We equip small plants and warehouses with twin-lane bin stations, and our first customers still move the bins between them by hand trolley.
We need an automated guided vehicle with a powered two-lane roller conveyor on its back.

1. Volume is 20 vehicles a year. The first must work in customers' halls within months, and we expect changes after them.
2. Each lane carries one 600 x 400 mm bin of up to 100 kg, its long side in the direction of transfer. Bins go on or off at either side, each lane by itself, and clear the vehicle within 5 s.
3. Stations are fixed: roller tops 735 mm above the floor, lane centres 724 mm apart.
4. At most 2.0 m long, 950 mm wide and 320 kg empty.
5. It must turn round within a 2.2 m circle. At some stations it stops 300 mm away in a bay 2.2 m long, and must close that gap there.
6. At least 0.9 m/s fully laden, with 3 % ramps. One charge lasts an 8 h shift, a third of it driving. Our chargers and floor contact plates suit 51.2 V batteries.
7. Floors have dips of 15 mm under one wheel and 5 mm steps in any direction.
8. ISO 3691-4 applies. It stops within 0.5 m from full speed, has a stop button at each end, and can be pushed when dead.
9. Bins drip. Water must not reach the electrics.
10. Two people change the battery from the aisle in 5 minutes. A drive motor is changed without lifting the conveyor off.
11. The maker has welding, machining, sheet-metal and coating shops, printers and an electronics bench, and can call on foundries, moulders, extruders, forges and the usual catalogue suppliers.

**Design reasoning**

## What the stations and bins fix

Two lanes 724 mm apart, with rollers for 400 mm bins, give a deck 1,300 mm long and 860 mm wide. I expect 250 kg empty; a sum over the pieces comes nearer 285 kg. With two bins I therefore size for 500 kg, or 1.2 kN a wheel.

The worst wheel load comes during transfer. If both bins stop with their middles over the outermost rollers, 381 mm off centre, one front wheel carries 125 + 200 x 381 / 688 = 236 kg, or 2.3 kN.

## Closing 300 mm sideways

Two driven wheels and castors can turn on the spot. But the vehicle sweeps a radius of 944 mm from a half width of 431, so it needs 513 mm beside it and the station stands at 300. An S-curve at 30 degrees needs 520 mm more length, 2.29 m in all, and the bay has 2.2; shuffling to and fro would take several moves at every stop. Steered drive units would work, but each needs a steering motor and a turntable bearing above its wheel.

I choose four mecanum wheels. Each has eight barrels at 45 degrees, and each barrel covers 2 x atan(35.4 / 79.5) = 48 degrees of the 45 it must. The price is drag, which I estimate at up to 330 N.

## Four wheels on a floor that isn't flat

Mecanum steering needs all four wheels on the floor. On a rigid frame a 15 mm dip lifts one. Springs would let the deck sink under load, away from the stations' 735 mm. So the rear axle beam rocks 2 degrees each way on a 20 mm pin; the dip needs 15 / 688 rad, or 1.25 degrees. The front beam is the same piece, locked by two M8 bolts.

This makes a three-point stand. With both bins over the outer rollers and a 250 kg vehicle, the centre of mass lies 169 mm off centre, and the support triangle ends at 172. Past that, the rear beam meets its stop bar and the full track carries.

The beam is a 5 mm folded channel. Its low section sees 2.3 kN x 164 mm = 380 Nm on about 4,700 mm³, or 80 MPa.

## Wheel drives that fit across the track

Drag of 330 N, a 3 % ramp (147 N) and 0.5 m/s² (250 N) make 727 N, or 18 Nm a wheel. A 400 W servo of 1.27 Nm through 30:1 gives 34 Nm rated and, at 100 rpm on a 101.5 mm radius, 1.06 m/s. An inline motor and reducer would be longer than the 112 mm between reducer flange and centreline, so the reducers are right-angled and the motors lie lengthwise.

A jaw coupling drives a 25 mm C45 axle in two pillow blocks under the beam. The wheel overhangs the outer one by 78 mm: 180 Nm, or 118 MPa in the axle. The outer block is pressed onto its foot; the inner one hangs on its bolts. The drivers' peak of 35 A would make 1.27 x 35 / 11 = 4.0 Nm a motor, or 109 Nm a wheel, and the coupling is rated for 63, so they hold the motors to 2.1 Nm, or 57 Nm a wheel.

## Moving the bins

Belts from roller to roller rely on friction, and these bins drip. One 06B chain per lane drives six rollers positively from one 60 W gear motor under the centre cover. The pitch of 152.4 mm is 16 chain links and keeps at least three rollers under a 600 mm bin while it is wholly on the deck. At a resistance of 0.1, 100 kg needs 98 N x 25 mm = 2.5 Nm; the motor gives 6. Rollers turn at 75 rpm, which is 0.196 m/s. A guide keeps the chain's straight top run in mesh, and a jack screw pushes the motor down to tension it.

## A frame round a drawer

The deck closes the top, so the battery leaves sideways. A box frame of 40 x 40 x 2 tube leaves the middle open for the battery drawer and, behind it, the electrical plate. The axles lie beyond this box, on 5 mm plate horns that are braced to the corner posts. Each lane is a welded sheet module on four M10 bolts and two dowels, and the two modules are alike, turned half round.

## Drips and leads

One top plate covers the whole bay. It lies in sealant under the deck's feet and sheds water outside the side panels or over lips beyond the cross tubes. Leads to the deck pass sealed glands. The electrical plate has its own floor and two walls. On it the wiring lies in lidded ducts, apart from the short, thick battery leads. What goes to the ends and the deck rises to two trays under the roof, which pass above the battery, clear of the drawer.

## Processes for twenty a year

Changes are expected, so nearly everything is laser-cut, folded, sawn or turned, and a change means a new program. Folds need reliefs, and fits in welded frames are reamed after welding. The exception is the barrel's polyurethane tyre: 32 a vehicle, 640 a year, justify a mould. Motors, reducers, bearings, slides, battery and safety units are bought.

## People beside it

A laser scanner at each end looks through a slot round the corners. A trip brakes the vehicle in 0.6 s. Spring brakes back this up with 1.3 x 30 x 4 / 0.1015 = 1,540 N. The flanks have no sensor. Sideways and turning moves are therefore held to 0.3 m/s with a sounder, and torque to 10 Nm a wheel, which limits the push to 394 N. A person there is still not detected before contact, so station gaps must be marked and kept clear. Marking alone won't do: before release both flanks need pressure-sensitive edges, on body and deck, within the 44 mm of width left a side, and a speed there far enough below 0.3 m/s for the vehicle to stop within their give. Their profile, their run past doors and wheel arches, and that speed have still to be worked out. A spring-return key opens the brakes of a dead vehicle.

## Building and servicing

The chassis is welded, reamed and coated. Beams with their drives go in from below, then sensors, the prewired electrical plate, cable trays and battery drawer. Doors and wheels follow, then the top plate, both lane modules, the panels and the end covers.

An end cover comes off with four screws; the window in the deck's sloping end gives access to the upper two. The motor's tail then has 38 mm to the cross tube, enough to draw its 30 mm shaft. The battery runs out 700 mm on slides, off its plug, and lifts by two handles.

## Check against the brief

- Volume and changes: met; only the tyre needs a mould. The date of the first vehicle hangs on the bought parts and isn't confirmed.
- Bins: 100 kg a lane, either side, met by calculation. A bin clears the deck after 730 mm, and a 44 mm flank edge after 774, in 3.9 s. Holding the bins on the way: missed. The lanes have no end stops, so only the motor's brake and roller friction hold a bin. Before release each lane needs a sprung stop at either side, drawn down only for a transfer and within its 5 s, of which the bin leaves 1.1. The stop's drive, its place beyond the outer roller and its interlock have still to be worked out.
- Stations: met, 735 and 724 mm.
- Size: met, 1,774 mm over the lights and 862 mm over the nameplate, to which the flank edges may add 88.
- Mass: 250 to 285 kg expected, without the flank edges and bin stops; to be weighed with them.
- Turning circle: met, 1.89 m. Closing the gap: the wheels drive it straight sideways, but the 394 N allowed there leave only 64 N over the drag I estimate; to be tested.
- Speed and ramp: met by calculation, 1.06 m/s; drag is to be tested.
- Shift: 2.56 kWh over 8 h allows 320 W. Driving takes about 500 W for a third of the time and controls about 100 W, so 270 W; to be tested. Charging: the pack is 51.2 V, with shoes for the floor plates and a socket for the chargers; their fit to the existing ones is to be tried.
- Dips: met. Steps: on a level beam the wheel rims stand 6.5 mm up and the lowest fitting, the charging shoes, 22 mm. Ahead: met by calculation, as two wheels need 2 x 1.2 kN x 0.33 = 790 N, drag adds 330 and the drives give 1,340. Sideways: missed from a standstill, because the barrels are only 44 mm across and the push is held to 394 N; to be tested at the lower speed that the flank edges allow, but a run-up at 0.2 m/s brings only 500 x 0.2² / 2 = 10 J, and the lift takes 2 x 1.2 kN x 5 mm = 12 J. Even barrels as large as the wheel would need 790 N, so before release I ask the buyer: can the floor be free of steps where the vehicle closes a gap or turns?
- Stopping: 1.06 x 0.6 / 2 = 0.32 m plus reaction; to be tested.
- ISO 3691-4: missed as long as the flanks are open; the rest is to be assessed. Stop buttons at both ends: met. Pushing by hand: to be tested against the drag.
- Drips: to be tested with water.
- Battery change in 5 minutes: to be tested; the flank edges must leave the doors free to open. Motor change with the deck in place: the motor has room to come off its reducer; the whole change is to be tried on the first vehicle.
- The deck's flared sides carry load outboard of their bolts, and need a load test. So do the barrels' pins, which see about 430 MPa when the worst wheel load stands on a barrel's end. C45 yields at about 340 MPa unless hardened, so they are of 42CrMo4, quenched and tempered to yield at 900 MPa.

The model that follows has neither the flank edges nor the bin stops.

design.py (build123d, millimetres) builds the pieces and their assembly, and ends with product, the parts list, where each made piece names the folder of its shop programs. Its other words: joins: how the copies of a body hold; rolls: how it runs on the floor; cables: drawn only; order: each copy with the way it comes from, and how far; show: about six seconds of the product at work; along: threaded on before the wire is fixed; bends: pressed aside as the other moves; carries: the load of its use; yearly: how many are made in a year; spec: the ratings, loads, sizes and flows of such a product; drives: what moves each axis; tools: tool points with their payload. Part 1 of 5:

FILE: design.py
"""Roller conveyor top AGV: four mecanum drives under a welded chassis, and two chain-driven roller lanes on a flared pedestal."""
import math
from functools import cache

from build123d import *

# The nose points to -x. What both ends or both sides share is drawn for the tail (+x) or the right side (+y) and turned half round.

# ---- Body skin
BODY_X, BODY_Y = 885, 403  # half length and half width
MIDDLE_X = 470  # half length of the orange middle
SILL_Z, BROW_Z, ROOF_Z = 55, 246, 428  # lower edge, foot of the control slope, top
ROOF_X = 680  # where the slope meets the roof
CORNER_R, SHOULDER = 90, 25  # corners in plan; the bevel along both upper edges
SKIN, SEAM = 1.5, 0.5  # cover sheet, bent on a radius of its thickness; half the gap between two covers
SLOPE = math.degrees(math.atan2(ROOF_Z - BROW_Z, BODY_X - ROOF_X))
ARCH_R, ARCH_Z = 118, 96
SLOT_Z, SLOT_H, SLOT_ANGLE, SLOT_POST = 155, 34, 80, 12  # scanner slot: floor, height, how far it runs round each corner, posts
SHELF_X, SHELF_TOP = 808, 215  # back wall of the slot
WINDOW, WINDOW_Z = (60, 26), 131  # opening before the scanner's status display
LIGHT, LIGHT_Y, LIGHT_Z = (186, 24), 204, 111
LIGHT_STUDS = [(-70, 21), (70, -21)]
LIP, LIP_SCREW_X, LIP_SCREW_Y = (858, 290), 870, 75  # flange under each end: inner edge and half width
TONGUE_X, TONGUE_Y = 400, 200  # the hood reaches under the pedestal and lies on the top plate
FOOT_Z, RAIL_TOP = ROOF_Z - SKIN, ROOF_Z - 2 * SKIN  # the top plate's two faces: the pedestal stands on it, and it lies on rails and side panels
TOP_Y, DRIP_X, DRIP_H, DRIP_GAP = 380, 430, 15, 16  # its half width, and its drip lips beyond the cross tubes, parted at the horns
WRAP_TONGUE, WRAP_TONGUE_AT = (80, 28), (MIDDLE_X + 20, 74)  # laps behind the side panel
PANEL_SCREWS = (-430, -150, 150, 430)  # under the sill
FOOT_NUTS, FOOT_NUT_Y = (40, 280), 367  # in the pedestal's foot, over the door openings, each way from the middle
COVER_HOLE = 6.5  # M5, with room for the welded chassis's scatter
GLAND_D, GLAND_H, GLAND_THREAD, GLAND_HOLE = 16, 25, 8, 16.2  # M16 x 1.5
GLAND_NUT_D, GROMMET, GROMMET_BEAD = 28, (12, 8, 16, 2), (0.7, 3)  # room for its nut; a grommet's hole, bore, flange and flange thickness, and its bead

# ---- Controls, placed across the slope and up from its foot
CONTROL_UP = 137
SCREEN_ACROSS, BEZEL, DISPLAY, SCREEN_BACK = -144, (305, 218, 16), (234, 126), (286, 196, 34)
STOP_ACROSS, START_ACROSS, HALT_ACROSS = 130, 214, 298
BUTTON_HOLE, MUSHROOM_D, BUTTON_DEPTH = 22.3, 60, 47  # IEC 60947-5-1 panel hole
RELEASE_ACROSS, RELEASE_TURN, ANTENNA_ACROSS, ANTENNA, ANTENNA_STUD = 95, 90, 190, (50, 20), 14  # brake release and antenna on the tail

# ---- Doors
DOOR_X, DOOR_W, DOOR_Z, DOOR_H, DOOR_DEEP, DOOR_GAP = 158, 280, 84, 296, 18, 2.5
HINGE_Y, HINGE_Z, HINGE_D, HINGE_HOLE = BODY_Y - 12, DOOR_Z + 12, 6, 6.3
DOOR_OPEN, STOP_PIN_D, STOP_PIN_L = 95, 8, 12  # open, the door clears the battery, and the key clears the floor
ARM_OUT, ARM_IN, ARM_UP, ARM_TAIL, ARM_HEEL = 9, 13, 150, 32, 6  # hinge arm, from its pin
STOP_PIN = Vector(HINGE_Y, HINGE_Z) + Vector(-ARM_HEEL - STOP_PIN_D / 2, 6 - ARM_TAIL).rotate(Axis.Z, -DOOR_OPEN)
LUG_T, LUG_PLAY = 4, 1
HINGE_GRIP, CLIP_GROOVE = 2 * LUG_T + LUG_PLAY + SKIN + 0.5, (5, 0.8)  # DIN 6799
HINGE_PIN_L, HINGE_HEAD = HINGE_GRIP + 3, (10, 2)
KEEPER_SLOT, DOOR_STOP_X, DOOR_STOP_LAP = 3, 60, 7  # the shut stop stands beside the cam's sweep
LOCK_Z, LOCK_D, LOCK_HEAD, LOCK_FLATS, LOCK_GRIP, LOCK_CAM = 353, 19, 28, 16, 20.2, 45
PULL_Z, PULL, PULL_BODY = 229, (160, 57), (124, 36)

# ---- Chassis
TUBE, TUBE_WALL, TUBE_R = 40, 2, 4
RIVET_NUTS = {5: (7, 10, 1, 8.8, 5.5), 6: (9, 13, 1.5, 10.2, 6.5)}  # hole, head, its height, depth as set, thread
HEAD_5, HEAD_6 = RIVET_NUTS[5][2], RIVET_NUTS[6][2]  # what is screwed to a tube stands on these
RAIL_X, RAIL_Y, CROSS_X = 460, 335, 400
LOWER_CROSS_X = CROSS_X - 20  # set in, so that a wheel motor has 38 to draw its 30 shaft out of the reducer
LOWER_Z, UPPER_Z, BRIDGE_Z = SILL_Z + SKIN + HEAD_5 + TUBE / 2, RAIL_TOP - TUBE / 2, RAIL_TOP - HEAD_5 - TUBE / 2  # centres: rails, and upper cross tubes
FLOOR_Z, CROSS_L, POST_H = LOWER_Z + TUBE / 2 + HEAD_6, 2 * RAIL_Y - TUBE, UPPER_Z - LOWER_Z - TUBE
FLOOR_SCREWS = (DOOR_X - 100, DOOR_X + 100)  # each way from the middle, for battery rails and electrical plate
DECK_BOLTS, DECK_DOWEL, DOWEL_D, BOSS_D, WELD_PLAY = (60, 350), 210, 8, 18, 0.2
HOOD_SCREW = (CROSS_X + 9, 152)
HORN_Y, HORN_T, HORN_LOW, HORN_TIP = 236, 5, 212, (765, 268)
CHIN_X, CHIN_W, CHIN_KNEE = 746, 50, 140  # a horn reaches down beyond the beam to the bumper bar
BUMPER, BUMPER_X, BUMPER_Z = (40, 520, 6), BODY_X - 2 * SKIN, SILL_Z + SKIN  # its outer edge and its underside
BRACE_Z, BRACE_X, BRACE_END = HORN_LOW + 20, 535, 30
PIVOT_Z, PIVOT_D, PIVOT_GAP, PIVOT_T = 200, 20, 184, 8  # gap between the two pivot plates
PIVOT_LOW, PIVOT_SIDE, PIVOT_TOP = 168, 190, 262
KEEPER_HOLES, BOX_HOLES = [(-20, 222), (20, 222)], [(-145, 215), (-45, 215), (45, 215), (145, 215)]
CLIP_AT, CLIP_D, CLIP_T, CLIP_REACH = (-128, 250), 10, 1.2, 13  # P-clip for the sensors' leads
CLIP_HOLE = (CLIP_AT[0] - CLIP_REACH, CLIP_AT[1])
KEEPER_T, KEEPER_BITE, KEEPER_PLAY, PIN_OUT = 5, 3, 0.2, 12
PIN_D, PIN_END = PIVOT_D - 0.03, PIVOT_GAP + 2 * PIVOT_T + 3  # f7
STOP_Y, STOP_W, STOP_T, STOP_Z, ROCK = 180, 50, 12, 202, 2  # stop bars, and the rocker's swing each way
BUFFER_D, BUFFER_H, BUFFER_STUD = 40, 40, 23

# ---- Mecanum wheel; sizes along its axle count from its middle
WHEEL_R, AXLE_X, WHEEL_Y = 101.5, 656, 344
BARRELS, BARREL_R, BARREL_END_R, BARREL_L = 8, 22, 15.1, 100
BARREL_ORBIT = WHEEL_R - BARREL_R
CORE_D, CORE_END_D, CORE_BELLY = 30, 21, 44
BARREL_PIN_D, BUSH_D, BUSH_L, BUSH_FLANGE = 8, 10, 9.5, (15, 1)
THRUST_D, THRUST_T, BARREL_PLAY = 14, 1, 0.2  # DIN 988 steel washers take the traction along a barrel; the play is at each end
BARREL_SEAT, NOTCH_SEAT = BARREL_L / 2 + BUSH_FLANGE[1] + THRUST_T + BARREL_PLAY, 59  # along a barrel: the two faces of the wall that holds its pin
BARREL_PIN_FIT, BARREL_PIN_L, BARREL_THREAD = BARREL_PIN_D - 0.03, 2 * NOTCH_SEAT + 0.2, (5, 10)  # f7; it stands proud, so its screws don't twist the discs
DISC_R, DISC_BEVEL, DISC_IN, DISC_OUT, RECESS_R, RECESS_Z = 95, 2.5, 32, 51, 58, 44  # the rim clears a 5 mm step sideways, and the floor at full rock
SEAT_ROOM, SEAT_FROM, SEAT_FLOOR = 22, 66, 47.5  # groove for a barrel's end: flank from the barrel's axis, start from the axle, floor
NOTCH_ROOM, NOTCH_FROM = 6.5, 73  # V-notch for its screw
HUB_D, SPIGOT_D, SPIGOT_PLAY, HUB_L, HUB_SCREW_R, HUB_THREAD = 92, 44, 0.04, 89, 38, (6, 15)
WHEEL_DOWEL_L, WHEEL_DOWEL_TURN, WHEEL_DOWEL_DEEP = 75, 180 / BARRELS, 6.5  # one dowel through the hub clocks both discs
WASHER_D, WASHER_T = 60, 5

# ---- Drive line; sizes along it count from the vehicle's middle
AXLE_D, AXLE_FROM, COLLAR_D = 25, 161, 31
AXLE_TO, AXLE_SEAT, AXLE_THREAD = WHEEL_Y + HUB_L / 2 - 1, AXLE_D - 0.01, (10, 24)  # seats h6
RELIEF_D, RELIEF_W = AXLE_D - 0.6, 2
KEY_W, KEY_H, KEY_SINK, KEY_TOP = 8, 7, 4, 15.8  # DIN 6885 for a 25 mm shaft
KEYS = {"coupling": (174, 20), "wheel": (WHEEL_Y, 50)}  # middle and length
BLOCK_YS, BLOCK_H, BLOCK_FOOT, BLOCK_BOLTS, BLOCK_SHORT, BLOCK_LONG, BLOCK_RIM = (210, 266), 36.5, (140, 38, 15), 105, 14.3, 19.8, 33.7  # UCP205
COLLAR = (BLOCK_YS[0] + BLOCK_SHORT + 0.5, BLOCK_YS[1] - BLOCK_LONG)  # the outer bearing locates the axle
BLOCK_DOWEL_L, BLOCK_DOWEL_DEEP = 26, 7  # a dowel under each bearing sets the axle square to the beam
RING_FROM, RING_D, RING_BORE = BLOCK_YS[1] + BLOCK_SHORT, 34, AXLE_D + 0.2
RING_L = WHEEL_Y - HUB_L / 2 - RING_FROM
SPACER = (140, 100, 15)
COUPLING_Y, COUPLING_D, COUPLING_L, COUPLING_HUB = 122, 53.6, 63.8, 25.4  # L095
SERVO, SERVO_PILOT, SERVO_PCD, SERVO_SHAFT = 60, 50, 70, 14  # the 60 mm servo flange, on motor and reducer
REDUCER_Y, REDUCER_L, REDUCER_BEND, REDUCER_IN, WHEEL_RATIO = 112, 108, 77, 72, 30
STATOR_L, BRAKE_L, ENCODER_L, MOTOR_PLUG_H = 88, 34, 24, 44
MOTOR_PLUGS = (70, STATOR_L + BRAKE_L + ENCODER_L / 2)  # power and encoder, behind the flange
PLATE, PLATE_R = 5, 5  # beam and sensor bracket, and their bend radius
BEAM_Z = WHEEL_R + BLOCK_H + SPACER[2]  # underside
BEAM_W, BEAM_Y, BEAM_TOP, BEAM_END = 170, 285, 235, 186
BRACKET_W, BRACKET_T, BRACKET_DROP, BRACKET_PILOT, BRACKET_RECESS = 100, 15, 40, 6, 56  # the recess takes the coupling
BRACKET_SCREWS, BRACKET_DOWELS = [[(x, REDUCER_Y + BRACKET_T / 2) for x in row] for row in ((-38, 0, 38), (-19, 19))]
BRACKET_THREAD, BRACKET_DOWEL, BRACKET_DOWEL_DEEP = (6, 13), (6, 16), 12
HOOP_W, HOOP_L, HOOP_LOW, HOOP_EAR = 96, 58, 69, 18  # coupling guard
HOOP_SCREWS = [(side * (HOOP_W + HOOP_EAR + 2) / 2, REDUCER_Y + BRACKET_T + 1 + HOOP_L / 2) for side in (-1, 1)]
PIVOT_BOSS_D, PIVOT_BOSS_WALL, PIVOT_BUSH = 36, 7, (23, 21.5, 30, 1.5)  # bush: outside, length, flange, flange thickness
SHIM_D, SHIM_T, PIVOT_PLAY = 28, 1, 0.2  # DIN 988; the shims are picked to leave this end play
PIVOT_BOSS_L = PIVOT_GAP - 2 * (PIVOT_BUSH[3] + SHIM_T) - PIVOT_PLAY

# ---- Deck
DECK_X, DECK_Y, DECK_TOP = 650, 430, 755
FOOT_X, FOOT_Y = 468, BODY_Y - SHOULDER  # where the pedestal stands on the body
FOOT_IN = RAIL_Y - TUBE / 2
KINK_Z, BAND_Z, WALL_Z, SKIRT_Z = 585, 600, 648, 705  # side turns upright, end turns upright, underside of the end wall, top of the side
DECK_T, WALL_W = 2.5, 40
LEDGE_X, LEDGE_Y = 125, 410  # the skirt turns in to 4 from the outer roller, and leaves no nip
WALL_X = DECK_X - WALL_W
BAND_HOLES, BAND_HOLE_Z, BAND_HOLE_D = (-90, 90), 624, 12
END_WINDOW, END_WINDOW_UP = (400, 190), 130  # opening under the band, placed up the slope
WALL_BOLTS, WALL_BOLT_Z, WALL_LIP_Z = (-305, 0, 305), 680, 697
COVER_X, COVER_LOW, COVER_NOTCH = 119.5, 670, 46
NAMEPLATE, NAMEPLATE_Z = (252, 120), 702

# ---- Roller lanes
CHAIN_PITCH, CHAIN_ROLLER, CHAIN_INNER, CHAIN_W, CHAIN_H = 9.525, 6.35, 5.72, 11, 8.26  # ISO 606 06B-1
TEETH, TOOTH_T, TIP_D, TOOTH_TAPER = 17, 5.3, 55.4, (2.7, 0.8)
PITCH_R = CHAIN_PITCH / 2 / math.sin(math.pi / TEETH)
ROLLERS, ROLLER_PITCH, ROLLER_Z, ROLLER_D, ROLLER_WALL = 6, 16 * CHAIN_PITCH, 710, 50, 1.5
ROLLER_YS = [(k - (ROLLERS - 1) / 2) * ROLLER_PITCH for k in range(ROLLERS)]
LANE_X, CHAIN_X, ROLLER_FROM, ROLLER_TO = 88, 102, 123, 601  # face of the lane rail, the chain's plane, ends of the tube
NECK_D, HEAD_OUT, CUP_FLANGE, CUP_L, CUP_BORE, CUP_GRIP = 40, 8, 2, 18, 28, 0.06
BEARING = (12, 32, 10)  # 6201
BEARING_SEAT = BEARING[1] - 0.02  # N7, as the outer ring turns under the load
BEARING_XS = (CHAIN_X - HEAD_OUT, ROLLER_TO + CUP_FLANGE - BEARING[2])
ROLLER_PLAY, SPINDLE_HOLE = 0.3, 8.4  # end play at each clip; a close hole, to keep the pitch and seat the spindle's end
CIRCLIP_XS, CIRCLIP_GROOVE = (BEARING_XS[0] - 1 - ROLLER_PLAY, BEARING_XS[1] + BEARING[2] + ROLLER_PLAY), (11.5, 1.1)  # DIN 471
SPINDLE_D, SPINDLE_L, SPINDLE_THREAD = BEARING[0] - 0.01, WALL_X - LANE_X, (8, 16)  # g6
CIRCLIP_GROOVES = [x - 0.05 - (LANE_X + WALL_X) / 2 for x in CIRCLIP_XS]  # from the spindle's middle
LANE_MOTOR_Y, LANE_MOTOR_Z, LANE_MOTOR_TAKE_UP = ROLLER_PITCH / 2, 527.8, 12  # the chain has 204 pitches
GEARHEAD, GEARHEAD_PCD, GEARHEAD_PILOT, GEARHEAD_SHAFT, LANE_PLUG = 80, 94, 34, 15, 75
MOTOR_PLATE_W, MOTOR_PLATE_T, MOTOR_PLATE_LOW, MOTOR_PLATE_TOP, MOTOR_PLATE_LIP = 144, 3, 55, 50, 25  # it slides behind the lane rail
MOTOR_PLATE_BOLTS, MOTOR_WINDOW = (-58, 58), 84
JACK_LUG, JACK_OUT, JACK_UP = (30, 40, 6), 18, 20  # the jack screw stands out from the rail, and its lug above the plate's lip
IDLER_YS, IDLER_Z = (LANE_MOTOR_Y - 55, LANE_MOTOR_Y + 55), 629
LANE_RAIL_LOW, LANE_RAIL_SIDE, LANE_RAIL_TOP, APRON_W = 470, 645, 753, 200
GUIDE, GUIDE_SCREWS = (20, 810, 10), (-305, 0, 305)
GUIDE_Z = ROLLER_Z + PITCH_R + CHAIN_H / 2 + 0.7 + GUIDE[2] / 2
STANDOFF_YS, STANDOFF_Z, STANDOFF_L = (-305, 305), 700, COVER_X - SKIN - LANE_X
GUARD_T, GUARD_X, GUARD_LOW, GUARD_TOP = 2, 123, LANE_RAIL_SIDE + 1, ROLLER_Z - ROLLER_D / 2 - 3  # chain guard
HOUSING, HOUSING_POST, HOUSING_POSTS = (APRON_W - 4, 170), 40, [(-84, 100), (84, 100)]  # drive guard, and its standoffs
HOUSING_Z = LANE_RAIL_SIDE - HOUSING[1]
EYE_X, EYE_YS, EYE_Z, EYE_D, EYE_TAIL = 294, (-325, 0, 325), 680, 18, 40  #: under a 600 x 400 bin, and beside each of its ends
LANE_MOTOR_X = LANE_X - DECK_T - MOTOR_PLATE_T  # the gearhead's face

# ---- Sensors and battery
BRACKET_X = AXLE_X + PIVOT_GAP / 2 + PIVOT_T
SENSOR_BRACKET_Y, SENSOR_Z = 95, BUMPER_Z + BUMPER[2] + 6  # clear of the bumper bar
SCANNER_X, SCANNER, SCANNER_HOOD, SCANNER_SCREWS = 818, (102, 102, 75), (94, 56), (70, 70)
TAPE_X, TAPE_SENSOR, TAPE_SCREW_Y = 814, (180, 28, 35), 75
READER, READER_SCREW = (80, 66, 30), 30
COLLECTOR, SHOE, SHOE_PITCH = (100, 56, 30), (20, 14), 50  # charging collector, and the width and drop of its shoes
LINK, LINK_SCREW, SENSOR_DROP = (50, 66, 25), 17, 13  # both hang below their screws, to 30 above the floor
PLUG_BOX, PLUG_PITCH, PLUG_H = (120, 40, 34), (18, 17), 15
BATTERY, BATTERY_FOOT, BATTERY_X = (200, 520, 230), (180, 20, 3), -DOOR_X
BATTERY_SCREWS = (150, BATTERY[1] + BATTERY_FOOT[1])
TRAY_W, TRAY_T, TRAY_Z, TRAY_ENDS, TRAY_SIDE, TRAY_FRONT = 214, 2, 15, (-315, 290), 45, 60  # heights count from the chassis's floor; the tray passes over the open door
SLIDE_T, SLIDE_H, SLIDE_L, SLIDE_SHEET, SLIDE_SCREWS = 19, 53, 700, 2, (-270, 0, 270)  # full extension: the pack comes out 37 beyond the body
SLIDE_Z, SLIDE_RAIL_T, SLIDE_RAIL_L, SLIDE_RAIL_TOE = TRAY_Z + SLIDE_H / 2, 3, 2 * RAIL_Y + TUBE, 15
DOCK, DOCK_Z, DOCK_SOCKET, DOCK_SCREWS = (70, 45, 40), TRAY_Z + TRAY_T + 50, 12, (-22, 22)  # the plug that the pack runs onto, and how far its socket stands out
DOCK_Y = BATTERY[1] / 2 + DOCK_SOCKET + DOCK[1]  # the plug's back

# ---- Electrical plate: its two walls, the doors and the top plate box the electrics in
PANEL_X, PANEL_Y, PANEL_T, PANEL_WALL = (24, 378), 352, 3, 246
PANEL_WING_Y, PANEL_WING_Z = BODY_Y - 5, 12  # the rear wall reaches out to the side panels, and shuts off the wheel bay
PANEL_Z, PANEL_FACE, ROW_X = FLOOR_Z + PANEL_T, PANEL_X[0] + PANEL_T, PANEL_X[0] + 2 * PANEL_T  # its floor, the inside of its front wall, and where the rows begin
MODULE, MODULES = 18, 19  # units, terminals and the ducts' slots share one grid
TIER, POCKET, STUD = 12, (11, 8, 9), (11, 13, 4)  # terminals: tiers of pockets in a unit's ends, and studs on its top for the 25 mm2 leads
DIN_X, DIN_YS, DIN_L, DIN_W, DIN_H, DIN_SCREW = sum(PANEL_X) / 2, (277, -277), 340, 35, 7.5, 140  # EN 60715 top-hat rails: power on the right, control on the left
# A unit is (modules, length, height, tiers, studs in each of two rows)
RAIL_UNITS = {"Breaker": (3, 82, 68, 0, 2), "Main block": (3, 96, 72, 5, 2), "Contactor": (3, 96, 100, 4, 1), "Precharge relay": (1, 90, 90, 3, 0), "Power block": (3, 90, 60, 4, 2),
              "Charge relay": (3, 90, 86, 5, 0), "Sounder": (1, 82, 62, 2, 0), "Safety controller": (7, 99, 110, 5, 0), "Speed monitor": (2, 99, 110, 5, 0), "Brake relay": (2, 99, 110, 5, 0),
              "Lane relay": (2, 99, 110, 4, 0), "Backup battery": (2, 99, 110, 2, 0), "Control block": (2, 90, 60, 4, 0), "Radio": (1, 90, 80, 4, 0)}
DIN_ROWS = (["Charge relay", "Breaker", "Main block", "Contactor", "Contactor", "Precharge relay", "Power block"],
            ["Sounder", "Backup battery", "Brake relay", "Lane relay", "Safety controller", "Speed monitor", "Control block", "Radio"])
PLATE_UNITS = {"Servo driver": (2, 140, 100, 5, 0), "Lane driver": (2, 90, 70, 5, 0), "Converter": (4, 140, 80, 4, 0)}
UNITS = {**RAIL_UNITS, **PLATE_UNITS}
DRIVER_Y, BOARD_Y = 82, -108  # the two rows between the ducts
UNIT_AT = {"Servo driver": [(ROW_X + (6 + 3 * k) * MODULE, DRIVER_Y) for k in range(4)], "Lane driver": [(ROW_X + (1 + 3 * k) * MODULE, BOARD_Y) for k in range(2)],
           "Converter": [(ROW_X + 2 * MODULE, DRIVER_Y)]}
UNIT_EAR, UNIT_BASE = 8, 3
BOARD, BOARD_AT, BOARD_LIFT = (160, 100, 1.6), (ROW_X + 10.5 * MODULE, BOARD_Y), 10
BOARD_HOLES = [(x, y) for x in (-75, 0, 75) for y in (-32, 32)]
BOARD_COVER, BOARD_COVER_EAR, BOARD_COVER_SCREWS = (166, 116, 78), 15, (184, 80)  # its open ends face the ducts
EYE_COUNT = 2 * len(EYE_YS)
SOCKETS = {"supply": (-68, 44), "drives": (-56, 44), "battery": (-43, 44), "right link": (-29, 44), "radio": (-13, 44), **{f"eye {k + 1}": (3 + 12 * k, 44) for k in range(EYE_COUNT)},
           "nose": (-54, -44), "reader": (-33, -44), "left link": (-18, -44), "safety": (5, -44), "sounder": (26, -44), "charge": (37, -44), "tail": (54, -44)}

# ---- Cable ways: three slotted ducts along the rows, one across their rear ends, and two risers to the trays under the roof
DUCT_Y, DUCT_W, DUCT_H, DUCT_WALL, DUCT_SLOT, DUCT_SILL, DUCT_SCREW = 195, 50, 80, 2, 12, 8, 30
MIDDLE_DUCT_Y, MIDDLE_DUCT_W, CROSS_DUCT_X = -26, 40, ROW_X + MODULES * MODULE - DUCT_W / 2
RISER_Z, RISER_H, RISER_X = PANEL_Z + DUCT_H + 1, 60, PANEL_FACE + 35  # its foot, how far it stands off the front wall, and the middle of its leads
DUCTS = {"Row duct": (MODULES * MODULE, DUCT_W, DUCT_H), "Middle duct": (CROSS_DUCT_X - DUCT_W / 2 - SEAM - ROW_X, MIDDLE_DUCT_W, DUCT_H),
         "Cross duct": (2 * (DUCT_Y - SEAM) - DUCT_W, DUCT_W, DUCT_H), "Riser duct": (FLOOR_Z + PANEL_WALL - RISER_Z, DUCT_W, RISER_H)}
ROW_LID_FROM = PANEL_FACE + RISER_H + 2 - ROW_X  # a row's lid ends at the riser
CABLE_TRAY, CABLE_TRAY_EAR, CABLE_TRAY_SCREW, CABLE_TRAY_LIP = (836, 60, 19), 18, 40, 12  # its floor lies 10 above the pack's handles
CABLE_TRAY_Z = BRIDGE_Z - TUBE / 2 - HEAD_5  # its ears
RISER_WINDOW, TRIM_T, TRIM_LAP = (116, 38, 10), 1, 3
BUNDLE = [(across, up) for up in (4.5, 12) for across in (-8, 0, 8)]  # where the leads lie in a tray, in two layers
TIE, TIE_STRAP, TIE_HEAD, TIE_XS = (25, 15.5), (4.8, 1.3), (7.9, 5.6, 8), (-350, -160, 160, 350)
LANE_GLAND_Y = DUCT_Y + 14
GLANDS = [(end * x, y) for end in (-1, 1) for x, y in ((LANE_MOTOR_X - LANE_PLUG, end * LANE_GLAND_Y), (EYE_X, -DUCT_Y + BUNDLE[3][0]),
                                                       (EYE_X - 30, DUCT_Y + BUNDLE[3][0]), (EYE_X, DUCT_Y + BUNDLE[4][0]))]  # one for each lead of a lane, over the trays
FLOOR_GLANDS = [(CROSS_DUCT_X, side * 78) for side in (-1, 1)]  # the collector's leads
WALL_GLANDS, WALL_GROMMETS = [(DOCK_Y - DOCK[1] / 2, z) for z in (224, 254)], [(y, 135) for y in (-DUCT_Y, DUCT_Y - 10, DUCT_Y + 10)]  # the pack's leads; the optical links' and its data lead
SERVICE, SERVICE_AT, SERVICE_SCREW = (75, 50, 24), (305, RISER_Z + 6.5 * MODULE), 12  # service charging socket, on the front wall beside the riser

LEAD_IN = 0.5  # chamfer on shaft ends and bores
EDGE_BREAK, FINGER_D = 0.3, 10  # cut sheet edges that a hand meets are brushed off before folding; smaller holes take screws and clinch nuts, and stay square

UP, DOWN = Vector(0, 0, 1), Vector(0, 0, -1)
ON, UNDER = (Align.CENTER, Align.CENTER, Align.MIN), (Align.CENTER, Align.CENTER, Align.MAX)
FACES = [Location(), Rot(180, 0, 0)]  # both ends of something that is drawn about its middle


# ======== Drawing aids
def frame(origin, z, x=None):
    return Plane(origin, x_dir=x, z_dir=z).location


def folded(plane, corners, thickness, radius):
    """The section of a folded sheet: one face runs through the corners, and the metal lies to its left."""
    near = [Vector(corner) for corner in corners]
    lefts = [(b - a).normalized().rotate(Axis.Z, 90) for a, b in zip(near, near[1:])]
    far = [p + (m + n) * thickness / (1 + m.dot(n)) for p, m, n in zip(near, lefts[:1] + lefts, lefts + lefts[-1:])]
    with BuildSketch(plane) as section:
        Polygon(*near, *far[::-1], align=None)
        for p, q, m, n in zip(near[1:], far[1:], lefts, lefts[1:]):
            outer, inner = (p, q) if m.cross(n).Z > 0 else (q, p)
            fillet(section.vertices().sort_by_distance(inner)[0], radius)
            fillet(section.vertices().sort_by_distance(outer)[0], radius + thickness)
    return section.sketch


def cut_edges(sheet):
    """The laser-cut edges of both faces of a folded sheet, but for those of its small holes."""
    sharing = {}
    for face in sheet.faces():
        for edge in face.edges():
            sharing.setdefault(edge, []).append(face)
    smooth = {edge for edge, faces in sharing.items() if faces[0].normal_at(edge @ 0.5).dot(faces[-1].normal_at(edge @ 0.5)) > 0.999}
    skin = list(sheet.faces().sort_by(SortBy.AREA)[-2:])
    for face in skin:
        for edge in face.edges():
            skin += [other for other in sharing[edge] if edge in smooth and other not in skin]
    return [edge for face in skin for edge in face.edges() if edge not in smooth and not (edge.is_closed and edge.length < math.pi * FINGER_D)]


def lathe_section(*points):
    """Half the section of a turned piece, as (radius, z)."""
    with BuildSketch(Plane.XZ) as section:
        Polygon(*points, align=None)
    return section.sketch


def both_sides(half):
    """An outline that is symmetric about its second axis, from its right half."""
    return [*half, *[(-u, v) for u, v in half[::-1]]]


def rims(part, *radii):
    """The round edges of those radii on a turned piece's two end faces."""
    levels = part.edges().filter_by(GeomType.CIRCLE).group_by(Axis.Z)
    return [edge for edge in levels[0] + levels[-1] if any(abs(edge.radius - r) < 0.01 for r in radii)]


def bore_tapped(plane, d, depth):
    """A blind thread under the plane, with its core hole and drill point beyond it."""
    core, run_out = (d - PITCHES[d]) / 2, 3 * PITCHES[d]
    with BuildPart() as hole:
        revolve(lathe_section((0, 0), (0, -depth - run_out - 0.6 * core), (core, -depth - run_out), (core, -depth), (d / 2, -depth), (d / 2, 0)), Axis.Z)
    return hole.part.moved(plane)


def bore_reamed(plane, d, depth):
    """A blind H7 hole under the plane, with the drilled hole and its point beyond it."""
    core, drilled = (d - 0.3) / 2, depth + 0.5
    with BuildPart() as hole:
        revolve(lathe_section((0, 0), (0, -drilled - 0.6 * core), (core, -drilled), (core, -depth), (d / 2, -depth), (d / 2, 0)), Axis.Z)
    return hole.part.moved(plane)


PITCHES = {3: 0.5, 4: 0.7, 5: 0.8, 6: 1, 8: 1.25, 10: 1.5}
CLINCH = {4: (5.4, 7.9, 2), 5: (6.4, 8.7, 2), 6: (8.75, 11, 4)}  # hole, body and height of a clinch nut
CLEAR = {3: 3.4, 4: 4.5, 5: 5.5, 6: 6.6, 8: 9, 10: 11}
SLOPE_PLANE = Plane((BODY_X, 0, BROW_Z), x_dir=(0, 1, 0), z_dir=(math.sin(math.radians(SLOPE)), 0, math.cos(math.radians(SLOPE))))


# ======== Covers
@cache
def end_room():
    """The room inside a nose or tail cover; wrap and hood are its faces, thickened outward."""
    x, y, roof = BODY_X - SKIN, BODY_Y - SKIN, ROOF_Z - SKIN
    bevel = SHOULDER - SKIN * (2 - math.sqrt(2))
    brow = BROW_Z + SKIN * (math.tan(math.radians(SLOPE)) - 1 / math.cos(math.radians(SLOPE)))
    ridge = x - (roof - brow) / math.tan(math.radians(SLOPE))
    with BuildPart() as room:
        with BuildSketch(Plane.YZ.offset(MIDDLE_X + SEAM)) as section:
            Polygon(*both_sides([(y, SILL_Z), (y, roof - bevel), (y - bevel, roof)]), align=None)
            fillet(section.vertices().group_by(Axis.Y)[1], SKIN)
        extrude(amount=x - MIDDLE_X - SEAM)
        with BuildSketch():
            RectangleRounded(2 * x, 2 * y, CORNER_R - SKIN)
        extrude(amount=ROOF_Z, mode=Mode.INTERSECT)
        with BuildSketch(Plane.XZ) as side:
            Polygon((0, 0), (x, 0), (x, brow), (ridge, roof), (0, roof), align=None)
            fillet(side.vertices().sort_by_distance((ridge, roof, 0))[0], SKIN)
        extrude(amount=BODY_Y, both=True, mode=Mode.INTERSECT)
    return room.part


def wrap_faces():
    return [f for f in end_room().faces() if abs(f.normal_at().Y) > 0.1 or f.normal_at().X > 0.99]


def hood_faces():
    return [f for f in end_room().faces() if abs(f.normal_at().Y) < 0.1 and f.normal_at().Z > 0.5]


def off_seam(edges):
    """Leaves out the edges along which wrap and hood are welded: the bead covers them, and is ground smooth."""
    sheets = [Compound(wrap_faces()), Compound(hood_faces())]
    return [edge for edge in edges if max(sheet.distance_to(edge @ 0.5) for sheet in sheets) > 2 * SKIN]


def make_end_wrap(brushed=True):
    """One strip round the end of the body: two rolled corners, wheel arches, scanner slot and light openings."""
    corner_x, corner_y = BODY_X - CORNER_R, BODY_Y - CORNER_R
    with BuildPart() as wrap:
        thicken(wrap_faces(), amount=SKIN)
        with BuildSketch(Plane.XZ):
            with Locations((AXLE_X, ARCH_Z)):
                Circle(ARCH_R)
                Rectangle(2 * ARCH_R, ARCH_Z, align=(Align.CENTER, Align.MAX))
        extrude(amount=BODY_Y + 1, both=True, mode=Mode.SUBTRACT)
        reach = Vector(2 * CORNER_R, 0).rotate(Axis.Z, SLOT_ANGLE)
        with BuildSketch(Plane.XY.offset(SLOT_Z)):
            half = [(corner_x, corner_y), (corner_x + reach.X, corner_y + reach.Y), (BODY_X + 1, corner_y + reach.Y)]
            Polygon(*[(x, -y) for x, y in half], *half[::-1], align=None)
            with Locations(*[(BODY_X, side * (corner_y - SLOT_POST)) for side in (-1, 1)]):
                Rectangle(CORNER_R, SLOT_POST, mode=Mode.SUBTRACT)  # two posts hold the slot's edges together while the corners are rolled; the scanner sees them edge on
        extrude(amount=SLOT_H, mode=Mode.SUBTRACT)
        with BuildSketch(Plane.YZ.offset(BODY_X)):
            with Locations((-LIGHT_Y, LIGHT_Z), (LIGHT_Y, LIGHT_Z)):
                SlotOverall(LIGHT[0] + 0.6, LIGHT[1] + 0.6)
                with Locations(*LIGHT_STUDS):
                    Circle(4 / 2)  # flush clinch studs, under the powder coat
            with Locations((0, WINDOW_Z)):
                RectangleRounded(*WINDOW, 2)
            with Locations((0, SILL_Z)):
                Rectangle(2 * LIP[1] + 4 * SKIN, 6 * SKIN)  # reliefs beside the lip
        extrude(amount=-SKIN, mode=Mode.SUBTRACT)
        extrude(folded(Plane.XZ, [(LIP[0], SILL_Z), (BODY_X, SILL_Z), (BODY_X, SILL_Z + 10)], SKIN, SKIN), amount=LIP[1], both=True)
        with Locations(*[(LIP_SCREW_X, side * LIP_SCREW_Y, SILL_Z) for side in (-1, 1)]):
            Cylinder(COVER_HOLE / 2, 4 * SKIN, mode=Mode.SUBTRACT)
        if brushed:
            chamfer(off_seam(cut_edges(wrap.part)), EDGE_BREAK)
    return wrap.part


def make_wrap_tongue():
    """Spot welded inside the wrap behind the wheel arch; it slides in between side panel and cover stop."""
    with BuildPart() as tongue:
        with BuildSketch():
            RectangleRounded(*WRAP_TONGUE, 6)
        extrude(amount=SKIN)
    return tongue.part


@cache
def hood_blank():
    """Roof and slope of an end cover, with the tongue that is screwed to the chassis."""
    with BuildPart() as hood:
        thicken(hood_faces(), amount=SKIN)
        with BuildSketch(Plane.XY.offset(ROOF_Z)):
            with Locations((TONGUE_X + SEAM, 0)):
                Rectangle(MIDDLE_X - TONGUE_X, 2 * TONGUE_Y, align=(Align.MIN, Align.CENTER))
            with Locations(*[(HOOD_SCREW[0], side * HOOD_SCREW[1]) for side in (-1, 1)]):
                Circle(COVER_HOLE / 2, mode=Mode.SUBTRACT)
        extrude(amount=-SKIN)
    return hood.part


def make_nose_hood(brushed=True):
    with BuildPart() as hood:
        add(hood_blank())
        with BuildSketch(SLOPE_PLANE):
            with Locations((SCREEN_ACROSS, CONTROL_UP)):
                RectangleRounded(SCREEN_BACK[0] + 1, SCREEN_BACK[1] + 1, 2)
            with Locations(*[(across, CONTROL_UP) for across in (STOP_ACROSS, START_ACROSS, HALT_ACROSS)]):
                Circle(BUTTON_HOLE / 2)
        extrude(amount=2 * SKIN, both=True, mode=Mode.SUBTRACT)
        if brushed:
            chamfer(off_seam(cut_edges(hood.part)), EDGE_BREAK)
    return hood.part


def make_tail_hood(brushed=True):
    with BuildPart() as hood:
        add(hood_blank())
        with BuildSketch(SLOPE_PLANE):  # second emergency stop, brake release and antenna
            with Locations((0, CONTROL_UP), (RELEASE_ACROSS, CONTROL_UP)):
                Circle(BUTTON_HOLE / 2)
            with Locations((ANTENNA_ACROSS, CONTROL_UP)):
                Circle(GLAND_HOLE / 2)
        extrude(amount=2 * SKIN, both=True, mode=Mode.SUBTRACT)
        if brushed:
            chamfer(off_seam(cut_edges(hood.part)), EDGE_BREAK)
    return hood.part


def make_slot_shelf():
    """Floor and back wall of the scanner slot, open round the scanner's hood."""
    with BuildPart() as shelf:
        extrude(folded(Plane.XZ, [(BODY_X, SLOT_Z), (SHELF_X, SLOT_Z), (SHELF_X, SHELF_TOP)], SKIN, SKIN), amount=BODY_Y - 3 * SKIN, both=True)
        with BuildSketch():
            RectangleRounded(2 * (BODY_X - SKIN), 2 * (BODY_Y - SKIN), CORNER_R - SKIN)
            with Locations((SCANNER_X - CORNER_R / 2, 0)):
                SlotCenterToCenter(CORNER_R, SCANNER_HOOD[0] + 12, mode=Mode.SUBTRACT)
        extrude(amount=ROOF_Z, mode=Mode.INTERSECT)
    return shelf.part


def make_side_panel(brushed=True):
    """Its top flange lies under the top plate, beside the rail, so it comes off with the deck in place."""
    corners = [(RAIL_Y - TUBE / 2 + 5, SILL_Z), (BODY_Y, SILL_Z), (BODY_Y, ROOF_Z - SHOULDER), (BODY_Y - SHOULDER + 2 * SKIN, RAIL_TOP), (RAIL_Y + TUBE / 2 + 2, RAIL_TOP)]
    with BuildPart() as panel:
        extrude(folded(Plane.YZ, corners, SKIN, SKIN), amount=MIDDLE_X - SEAM, both=True)
        with BuildSketch(Plane.XZ.offset(-BODY_Y)):
            with Locations(*[(side * DOOR_X, DOOR_Z + DOOR_H / 2) for side in (-1, 1)]):
                RectangleRounded(DOOR_W + 2 * DOOR_GAP, DOOR_H + 2 * DOOR_GAP, 1)
        extrude(amount=SKIN, mode=Mode.SUBTRACT)
        with Locations(*[(x, RAIL_Y, SILL_Z) for x in PANEL_SCREWS], *[(side * x, FOOT_NUT_Y, RAIL_TOP) for side in (-1, 1) for x in FOOT_NUTS]):
            Cylinder(COVER_HOLE / 2, 4 * SKIN, mode=Mode.SUBTRACT)
        if brushed:
            chamfer(cut_edges(panel.part), EDGE_BREAK)
    return panel.part


def make_top_plate(brushed=True):
    """One roof over the whole bay, under the pedestal's feet. What leaks from a bin leaves it outside the side panels, or by its lips beyond the cross tubes."""
    inner, edge = FOOT_IN - 2, DRIP_X - 3 * SKIN
    lip = [(DRIP_X, FOOT_Z - DRIP_H), (DRIP_X, FOOT_Z), (edge - 5, FOOT_Z)]
    spans = [(-HORN_Y + DRIP_GAP / 2, HORN_Y - DRIP_GAP / 2), (HORN_Y + DRIP_GAP / 2, inner - 5), (5 - inner, -HORN_Y - DRIP_GAP / 2)]
    with BuildPart() as plate:
        with BuildSketch(Plane.XY.offset(FOOT_Z)):
            Rectangle(2 * (MIDDLE_X - SEAM), 2 * TOP_Y)
            with PolarLocations(edge, 2):
                Rectangle(MIDDLE_X, 2 * inner, align=(Align.MIN, Align.CENTER), mode=Mode.SUBTRACT)
        extrude(amount=-SKIN)
        for start, end in spans:
            extrude(folded(Plane.XZ.offset(-start), lip, SKIN, SKIN), amount=end - start, dir=(0, 1, 0))
        mirror(about=Plane.YZ)
        with BuildSketch(Plane.XY.offset(FOOT_Z)):
            for d, places in ((12, [(x, RAIL_Y) for x in DECK_BOLTS]), (CLEAR[DOWEL_D], [(DECK_DOWEL, RAIL_Y)]), (COVER_HOLE, [HOOD_SCREW, *[(x, FOOT_NUT_Y) for x in FOOT_NUTS]])):
                for x, y in places:
                    with GridLocations(2 * x, 2 * y, 2, 2):
                        Circle(d / 2)
            with Locations(*GLANDS):
                Circle(GLAND_HOLE / 2)
        extrude(amount=-SKIN, mode=Mode.SUBTRACT)
        if brushed:
            chamfer(cut_edges(plate.part), EDGE_BREAK)
    return plate.part


def make_door(brushed=True):
    """A pan with side and top flanges; its face lies on z = 0, and y runs up from its lower edge."""
    with BuildPart() as door:
        extrude(folded(Plane.XZ, both_sides([(DOOR_W / 2, -DOOR_DEEP), (DOOR_W / 2, 0)]), SKIN, SKIN), amount=DOOR_H - 3 * SKIN, dir=(0, 1, 0))
        extrude(folded(Plane.YZ, [(DOOR_H, -DOOR_DEEP), (DOOR_H, 0), (DOOR_H - 10, 0)], SKIN, SKIN), amount=DOOR_W / 2 - 3 * SKIN, both=True)
        with Locations(frame((0, HINGE_Z - DOOR_Z, HINGE_Y - BODY_Y), (1, 0, 0))):
            Cylinder(HINGE_HOLE / 2, DOOR_W + 2, mode=Mode.SUBTRACT)
        with BuildSketch():
            with Locations((0, LOCK_Z - DOOR_Z)):
                Circle(LOCK_D / 2 + 0.1)
                Rectangle(LOCK_FLATS + 0.2, 2 * LOCK_D, mode=Mode.INTERSECT)
            with Locations((0, PULL_Z - DOOR_Z)):
                RectangleRounded(PULL_BODY[0] + 0.4, PULL_BODY[1] + 0.4, 2)
        extrude(amount=-SKIN, mode=Mode.SUBTRACT)
        if brushed:
            chamfer(cut_edges(door.part), EDGE_BREAK)
    return door.part


def make_hinge_arm():
    """Welded inside a door's side flange, about the hinge; its tail swings up against the stop pin."""
    outline = [(ARM_OUT, -ARM_TAIL), (ARM_OUT, ARM_UP), (ARM_OUT - 10, ARM_UP), (-ARM_IN, 15), (-ARM_IN, -4), (-ARM_HEEL, 12 - ARM_TAIL), (-ARM_HEEL, -ARM_TAIL)]
    with BuildPart() as arm:
        with BuildSketch(Plane.YZ) as face:
            Polygon(*outline, align=None)
            fillet(face.vertices().group_by(Axis.Y)[0], 2)
            Circle(HINGE_HOLE / 2, mode=Mode.SUBTRACT)
        extrude(amount=LUG_T / 2, both=True)
    return arm.part


def make_hinge_pin():
    """Goes in from inside the open door; z = 0 is under its head."""
    head, shank = HINGE_HEAD[0] / 2, HINGE_D / 2
    with BuildPart() as pin:
        revolve(lathe_section((0, -HINGE_HEAD[1]), (head, -HINGE_HEAD[1]), (head, 0), (shank, 0), (shank, HINGE_PIN_L), (0, HINGE_PIN_L)), Axis.Z)
        chamfer(rims(pin.part, head, shank), LEAD_IN)
        with Locations((0, 0, HINGE_GRIP)):
            add(ring(2 * HINGE_D, *CLIP_GROOVE), mode=Mode.SUBTRACT)
    return pin.part


# ======== Pedestal and deck
def pedestal_side(dowel_slot, brushed):
    """Right side of the rear half: foot, flare, skirt and ledge, cut square to the sheet."""
    with BuildPart() as hull:
        with BuildSketch(Plane.YZ) as section:
            Polygon((FOOT_IN, FOOT_Z), (FOOT_Y, FOOT_Z), (DECK_Y, KINK_Z), (DECK_Y, SKIRT_Z), (FOOT_IN, SKIRT_Z), align=None)
            fillet([section.vertices().sort_by_distance(p)[0] for p in ((FOOT_Y, FOOT_Z, 0), (DECK_Y, KINK_Z, 0))], 2 * DECK_T)
        extrude(amount=DECK_X)
        with BuildSketch(Plane.XZ):
            Polygon((SEAM, FOOT_Z), (FOOT_X, FOOT_Z), (DECK_X, BAND_Z), (DECK_X, WALL_Z), (WALL_X - SEAM, WALL_Z), (WALL_X - SEAM, SKIRT_Z), (SEAM, SKIRT_Z), align=None)
        extrude(amount=DECK_Y + 1, both=True, mode=Mode.INTERSECT)
    with BuildPart() as side:
        thicken([f for f in hull.faces() if f.normal_at().Y > 0.1 or f.normal_at().Z < -0.99], amount=-DECK_T)
        with Locations((LEDGE_X - DECK_T, DECK_Y, SKIRT_Z)):
            Box(DECK_X, 4 * DECK_T, 6 * DECK_T, align=(Align.MIN, Align.CENTER, Align.CENTER), mode=Mode.SUBTRACT)
        ledge = [(DECK_Y, SKIRT_Z - 4 * DECK_T), (DECK_Y, SKIRT_Z), (LEDGE_Y, SKIRT_Z)]
        extrude(folded(Plane.YZ.offset(LEDGE_X), ledge, DECK_T, DECK_T), amount=WALL_X - SEAM - LEDGE_X, dir=(1, 0, 0))
        with BuildSketch(Plane.XY.offset(FOOT_Z)):
            with Locations(*[(x, RAIL_Y) for x in DECK_BOLTS]):
                Circle(12 / 2)
            with Locations(*[(x, FOOT_NUT_Y) for x in FOOT_NUTS]):
                Circle(CLINCH[5][0] / 2)
            with Locations((DECK_DOWEL, RAIL_Y)):
                if dowel_slot:
                    SlotCenterToCenter(dowel_slot, DOWEL_D + 0.3, rotation=90)
                else:
                    Circle((DOWEL_D + 0.3) / 2)
        extrude(amount=DECK_T, mode=Mode.SUBTRACT)
        if brushed:
            chamfer([edge for edge in cut_edges(side.part) if (edge @ 0.5).X < FOOT_X or not KINK_Z - DECK_T < (edge @ 0.5).Z < BAND_Z], EDGE_BREAK)  # left off between kink and band
    return side.part


def make_pedestal_side_a(brushed=True):
    return pedestal_side(0, brushed)


def make_pedestal_side_b(brushed=True):
    """Its dowel stands in a slot, which takes up the welded width."""
    with BuildPart() as side:
        add(mirror(pedestal_side(4, brushed), Plane.XZ, mode=Mode.PRIVATE))
    return side.part


def make_pedestal_end(brushed=True):
    """Sloping underside with its opening, band, and the ledge and lip that carry the end wall."""
    rise = Vector(DECK_X - FOOT_X, 0, BAND_Z - FOOT_Z).normalized()
    start = Vector(FOOT_X, 0, FOOT_Z) + rise * 8
    corners = [(start.X, start.Z), (DECK_X, BAND_Z), (DECK_X, WALL_Z), (WALL_X, WALL_Z), (WALL_X, WALL_LIP_Z)]
    flare = math.atan2(DECK_Y - FOOT_Y, KINK_Z - FOOT_Z)
    wide, narrow = DECK_Y - DECK_T, FOOT_Y - DECK_T / math.cos(flare) - 0.1  # between the sides, at the skirt and at the foot
    run = (wide - narrow) / math.tan(flare) / rise.Z
    with BuildPart() as end:
        extrude(folded(Plane.XZ, corners, DECK_T, DECK_T), amount=wide, both=True)
        with BuildSketch(Plane((FOOT_X, 0, FOOT_Z), x_dir=(0, 1, 0), z_dir=(rise.Z, 0, -rise.X))):
            Polygon((narrow, 0), (wide, 0), (wide, run), align=None)
            mirror(about=Plane.YZ)
            with Locations((0, END_WINDOW_UP)):
                RectangleRounded(*END_WINDOW, 10)
        extrude(amount=2 * DECK_T, both=True, mode=Mode.SUBTRACT)
        with BuildSketch(Plane.YZ):
            with Locations(*[(y, BAND_HOLE_Z) for y in BAND_HOLES]):
                Circle(BAND_HOLE_D / 2)
            with Locations(*[(y, WALL_BOLT_Z) for y in WALL_BOLTS]):
                Circle(CLEAR[8] / 2)
        extrude(amount=DECK_X, mode=Mode.SUBTRACT)
        if brushed:
            chamfer(cut_edges(end.part), EDGE_BREAK)
    return end.part

def make_end_wall(brushed=True):
    """A channel that opens outward, closed at both ends by tabs; the roller spindles are screwed to its web."""
    bend, middle, height = 2 * DECK_T, (WALL_Z + DECK_TOP) / 2, DECK_TOP - WALL_Z
    relief = bend + DECK_T / 2
    with BuildPart() as wall:
        extrude(folded(Plane.XZ, [(DECK_X, DECK_TOP), (WALL_X, DECK_TOP), (WALL_X, WALL_Z), (DECK_X, WALL_Z)], DECK_T, DECK_T), amount=DECK_Y - relief, both=True)
        extrude(folded(Plane.XY.offset(middle), [(DECK_X, DECK_Y), (WALL_X, DECK_Y), (WALL_X, -DECK_Y), (DECK_X, -DECK_Y)], DECK_T, DECK_T), amount=height / 2 - relief, both=True)
        with BuildSketch(Plane.YZ.offset(DECK_X)):  # beyond the reliefs the flanges lap the tabs
            with Locations((0, middle)):
                Rectangle(2 * DECK_Y, height)
                Rectangle(2 * (DECK_Y - DECK_T), height - 2 * DECK_T, mode=Mode.SUBTRACT)
                with GridLocations(0, height - 2 * DECK_T - SEAM, 1, 2):
                    Rectangle(2 * DECK_Y, SEAM, mode=Mode.SUBTRACT)
        extrude(amount=relief - WALL_W)
        with BuildSketch(Plane.YZ.offset(WALL_X)):
            with Locations(*[(y, ROLLER_Z) for y in ROLLER_YS]):
                Circle(SPINDLE_HOLE / 2)
            with Locations(*[(y, WALL_BOLT_Z) for y in WALL_BOLTS]):
                Circle(CLEAR[8] / 2)
        extrude(amount=DECK_T, mode=Mode.SUBTRACT)
        if brushed:
            chamfer(cut_edges(wall.part), EDGE_BREAK)
    return wall.part


def make_lane_rail():
    """Inner rail of a lane: it ties the pedestal's sides and carries spindles, idlers and motor."""
    y, back = DECK_Y - DECK_T, LANE_X - DECK_T
    with BuildPart() as rail:
        with BuildSketch(Plane.YZ.offset(back)):
            apron = [(LANE_MOTOR_Y + u, v) for u, v in both_sides([(APRON_W / 2, LANE_RAIL_SIDE), (APRON_W / 2, LANE_RAIL_LOW)])]
            Polygon((y, LANE_RAIL_SIDE), (y, LANE_RAIL_TOP), (-y, LANE_RAIL_TOP), (-y, LANE_RAIL_SIDE), *apron[::-1], align=None)
            with Locations(*[(v, ROLLER_Z) for v in ROLLER_YS]):
                Circle(SPINDLE_HOLE / 2, mode=Mode.SUBTRACT)
            with Locations(*[(v, IDLER_Z) for v in IDLER_YS]):
                Circle(5.25, mode=Mode.SUBTRACT)
            with Locations(*[(v, GUIDE_Z) for v in GUIDE_SCREWS]):
                Circle(CLEAR[4] / 2, mode=Mode.SUBTRACT)
            with Locations(*[(v, STANDOFF_Z) for v in STANDOFF_YS], *[(LANE_MOTOR_Y + u, HOUSING_Z + v) for u, v in HOUSING_POSTS]):
                Circle(CLEAR[5] / 2, mode=Mode.SUBTRACT)
            with Locations((LANE_MOTOR_Y, LANE_MOTOR_Z)):  # the motor comes out backward with its sprocket on
                RectangleRounded(MOTOR_WINDOW, MOTOR_WINDOW + LANE_MOTOR_TAKE_UP, 8, mode=Mode.SUBTRACT)
                with Locations(*[(u, 0) for u in MOTOR_PLATE_BOLTS]):
                    Circle(CLINCH[6][0] / 2, mode=Mode.SUBTRACT)
        extrude(amount=DECK_T)
    return rail.part


def make_motor_plate():
    """Carries a lane motor on z = 0, with y up; the jack screw pushes its lip down to tension the chain."""
    corners = [(-MOTOR_PLATE_LOW, 0), (MOTOR_PLATE_TOP, 0), (MOTOR_PLATE_TOP, -MOTOR_PLATE_LIP)]
    with BuildPart() as plate:
        extrude(folded(Plane.YZ, corners, MOTOR_PLATE_T, MOTOR_PLATE_T), amount=MOTOR_PLATE_W / 2, both=True)
        with BuildSketch():
            Circle(GEARHEAD_PILOT / 2 + 0.15)
            with PolarLocations(GEARHEAD_PCD / 2, 4, 45):
                Circle(CLEAR[6] / 2)
            with Locations(*[(u, 0) for u in MOTOR_PLATE_BOLTS]):
                SlotCenterToCenter(LANE_MOTOR_TAKE_UP, CLEAR[6], rotation=90)
        extrude(amount=MOTOR_PLATE_T, mode=Mode.SUBTRACT)
    return plate.part


def make_jack_lug():
    """About its thread; the edge at +x is welded to the lane rail."""
    with BuildPart() as lug:
        with BuildSketch() as outline:
            with Locations((JACK_OUT, 0)):
                Rectangle(*JACK_LUG[:2], align=(Align.MAX, Align.CENTER))
            fillet(outline.vertices().group_by(Axis.X)[0], 8)
            Circle(8 / 2, mode=Mode.SUBTRACT)  # M8
        extrude(amount=JACK_LUG[2])
    return lug.part


def make_chain_guard(brushed=True):
    """An angle along the lane rail that closes the centre cover from below; the chain passes down through its floor."""
    with BuildPart() as guard:
        extrude(folded(Plane.XZ, [(LANE_X, GUARD_LOW), (GUARD_X, GUARD_LOW), (GUARD_X, GUARD_TOP)], GUARD_T, GUARD_T), amount=DECK_Y - DECK_T - SEAM, both=True)
        with BuildSketch(Plane.XY.offset(GUARD_LOW)), Locations((LANE_X, LANE_MOTOR_Y)):
            RectangleRounded(2 * (CHAIN_X + CHAIN_W - LANE_X), HOUSING[0] - 12, 3)
        extrude(amount=GUARD_T, mode=Mode.SUBTRACT)
        if brushed:
            chamfer(cut_edges(guard.part), EDGE_BREAK)
    return guard.part


def make_drive_guard():
    """A pan over idlers and drive sprocket; its face lies on z = 0, and y runs up from its lower edge."""
    (width, height), deep = HOUSING, HOUSING_POST + SKIN - SEAM
    with BuildPart() as guard:
        extrude(folded(Plane.XZ.offset(-3 * SKIN), both_sides([(width / 2, -deep), (width / 2, 0)]), SKIN, SKIN), amount=height - 3 * SKIN, dir=(0, 1, 0))
        extrude(folded(Plane.YZ, [(10, 0), (0, 0), (0, -deep)], SKIN, SKIN), amount=width / 2 - 3 * SKIN, both=True)
        with Locations(*HOUSING_POSTS):
            Cylinder(COVER_HOLE / 2, 4 * SKIN, mode=Mode.SUBTRACT)
    return guard.part


def make_sensor_bar():
    """An angle that ties the pedestal's skirts under the rollers,"""
    with BuildPart() as bar:
        extrude(folded(Plane.XZ, [(EYE_X + 16, EYE_Z), (EYE_X - 22, EYE_Z), (EYE_X - 22, EYE_Z - 26)], GUARD_T, GUARD_T), amount=DECK_Y - DECK_T, both=True)
        with Locations(*[(EYE_X, y, EYE_Z) for y in EYE_YS]):
            Cylinder(EYE_D / 2 + 0.25, 4 * GUARD_T, mode=Mode.SUBTRACT)
    return bar.part


def make_centre_cover(brushed=True):
    """Guards both chains; its sides are notched over the rollers' necks."""
    with BuildPart() as cover:
        extrude(folded(Plane.XZ, both_sides([(COVER_X, COVER_LOW), (COVER_X, DECK_TOP)]), SKIN, SKIN), amount=DECK_Y - 3 * SKIN, both=True)
        extrude(folded(Plane.YZ, both_sides([(DECK_Y, SKIRT_Z + SEAM), (DECK_Y, DECK_TOP)]), SKIN, SKIN), amount=COVER_X - 3 * SKIN, both=True)
        with BuildSketch(Plane.YZ):
            with Locations(*[(y, ROLLER_Z) for y in ROLLER_YS]):
                Circle(COVER_NOTCH / 2)
                Rectangle(COVER_NOTCH, ROLLER_Z - COVER_LOW, align=(Align.CENTER, Align.MAX))
            with Locations(*[(y, STANDOFF_Z) for y in STANDOFF_YS]):
                Circle(COVER_HOLE / 2)
        extrude(amount=COVER_X, both=True, mode=Mode.SUBTRACT)
        if brushed:
            chamfer(cut_edges(cover.part), EDGE_BREAK)
    return cover.part


def make_nameplate(brushed=True):
    with BuildPart() as plate:
        with BuildSketch():
            RectangleRounded(*NAMEPLATE, 2)
        extrude(amount=SKIN)
        if brushed:
            chamfer(cut_edges(plate.part), EDGE_BREAK)
    return plate.part


# ======== Chassis
def square_tube(length):
    """Along x, about its middle."""
    with BuildPart() as tube:
        with BuildSketch(Plane.YZ):
            RectangleRounded(TUBE, TUBE, TUBE_R)
            RectangleRounded(TUBE - 2 * TUBE_WALL, TUBE - 2 * TUBE_WALL, TUBE_R - TUBE_WALL, mode=Mode.SUBTRACT)
        extrude(amount=length / 2, both=True)
    return tube.part


def on_tube(way, *places):
    """Frames on the face of a tube that looks that way, each at (along the tube, across the face)."""
    across = Vector(way).cross(Vector(1, 0, 0))
    return [frame(Vector(x, 0, 0) + across * y + Vector(way) * TUBE / 2, way) for x, y in places]


# The rivet nuts of each tube, by thread
NUT_SEATS = {
    "Lower rail": {6: on_tube(UP, *[(side * x, 0) for x in FLOOR_SCREWS for side in (-1, 1)]),
                   5: on_tube(DOWN, *[(x, 0) for x in PANEL_SCREWS]) + on_tube((0, -1, 0), (-LINK_SCREW, 0), (LINK_SCREW, 0))},
    "Lower cross tube": {5: on_tube((0, 1, 0), (-READER_SCREW, 0), (READER_SCREW, 0))},
    "Upper cross tube": {5: on_tube(UP, *[(side * HOOD_SCREW[1], CROSS_X - HOOD_SCREW[0]) for side in (-1, 1)])
                         + on_tube(DOWN, *[(side * DUCT_Y + ear * CABLE_TRAY_SCREW, 0) for side in (-1, 1) for ear in (-1, 1)])},
}


def tube_with_nuts(length, name):
    with BuildPart() as tube:
        add(square_tube(length))
        for d, seats in NUT_SEATS[name].items():
            with Locations(*seats):
                Cylinder(RIVET_NUTS[d][0] / 2, 3 * TUBE_WALL, mode=Mode.SUBTRACT)
    return tube.part


def make_lower_rail():
    return tube_with_nuts(2 * RAIL_X, "Lower rail")


def make_upper_rail():
    with BuildPart() as rail:
        add(square_tube(2 * RAIL_X))
        with Locations(*[(side * x, 0) for x in DECK_BOLTS for side in (-1, 1)]):
            Cylinder((BOSS_D + WELD_PLAY) / 2, TUBE, mode=Mode.SUBTRACT)
        with Locations((-DECK_DOWEL, 0), (DECK_DOWEL, 0)):
            Cylinder(DOWEL_D / 2, TUBE, mode=Mode.SUBTRACT)  # H7
    return rail.part


def make_lower_cross_tube():
    return tube_with_nuts(CROSS_L, "Lower cross tube")


def make_upper_cross_tube():
    return tube_with_nuts(CROSS_L, "Upper cross tube")


def make_post():
    with BuildPart() as post:
        add(square_tube(POST_H))
        with Locations((0, 0, TUBE / 2)):
            Cylinder(CLEAR[4] / 2, 3 * TUBE_WALL, mode=Mode.SUBTRACT)  # vent
    return post.part


def sleeve(outside, bore, length):
    """A turned sleeve on z = 0, with all four rims chamfered."""
    with BuildPart() as piece:
        Cylinder(outside / 2, length, align=ON)
        Cylinder(bore / 2, length, align=ON, mode=Mode.SUBTRACT)
        chamfer(piece.edges().filter_by(GeomType.CIRCLE), LEAD_IN)
    return piece.part


def make_deck_boss():
    return sleeve(BOSS_D, 10, TUBE)  # M10


def make_horn(brushed=True):
    """Reaches from the chassis over an axle beam, and down to the bumper bar."""
    root, low, high = CROSS_X + TUBE / 2, LOWER_Z - TUBE / 2 + TUBE_R, BRIDGE_Z + TUBE / 2 - TUBE_R
    heel, bar, tip = LOWER_CROSS_X + TUBE / 2, BUMPER_Z + BUMPER[2], BUMPER_X - 7
    chin = [(CHIN_X, HORN_LOW), (CHIN_X, bar), (tip, bar), (tip, bar + 15), (CHIN_X + CHIN_W, CHIN_KNEE), (CHIN_X + CHIN_W, HORN_LOW)]
    with BuildPart() as horn:
        with BuildSketch(Plane.XZ) as outline:
            Polygon((heel, low), (root + 30, low), (root + 120, HORN_LOW), *chin, HORN_TIP, (root + 30, high), (root, high), (root, low + 70), (heel, low + TUBE - 2 * TUBE_R), align=None)
            fillet(outline.vertices().sort_by_distance((*chin[0], 0))[0], 2)
            with BuildSketch(Plane.XY, mode=Mode.SUBTRACT) as window:
                Polygon((root + 30, low + 60), (root + 110, HORN_LOW + 40), (root + 110, high - 75), (root + 30, high - 35), align=None)
                fillet(window.vertices(), 10)
        extrude(amount=HORN_T / 2, both=True)
        if brushed:
            chamfer(cut_edges(horn.part), EDGE_BREAK)
    return horn.part


def make_bumper_bar():
    """Backs the cover's lower edge, and leads a bump into the horns, past the scanner."""
    with BuildPart() as bar:
        with Locations((BUMPER_X, 0, BUMPER_Z)):
            Box(*BUMPER, align=(Align.MAX, Align.CENTER, Align.MIN))
        with Locations(*[(LIP_SCREW_X, side * LIP_SCREW_Y, BUMPER_Z) for side in (-1, 1)]):
            Cylinder(5 / 2, BUMPER[2], align=ON, mode=Mode.SUBTRACT)  # M5
    return bar.part
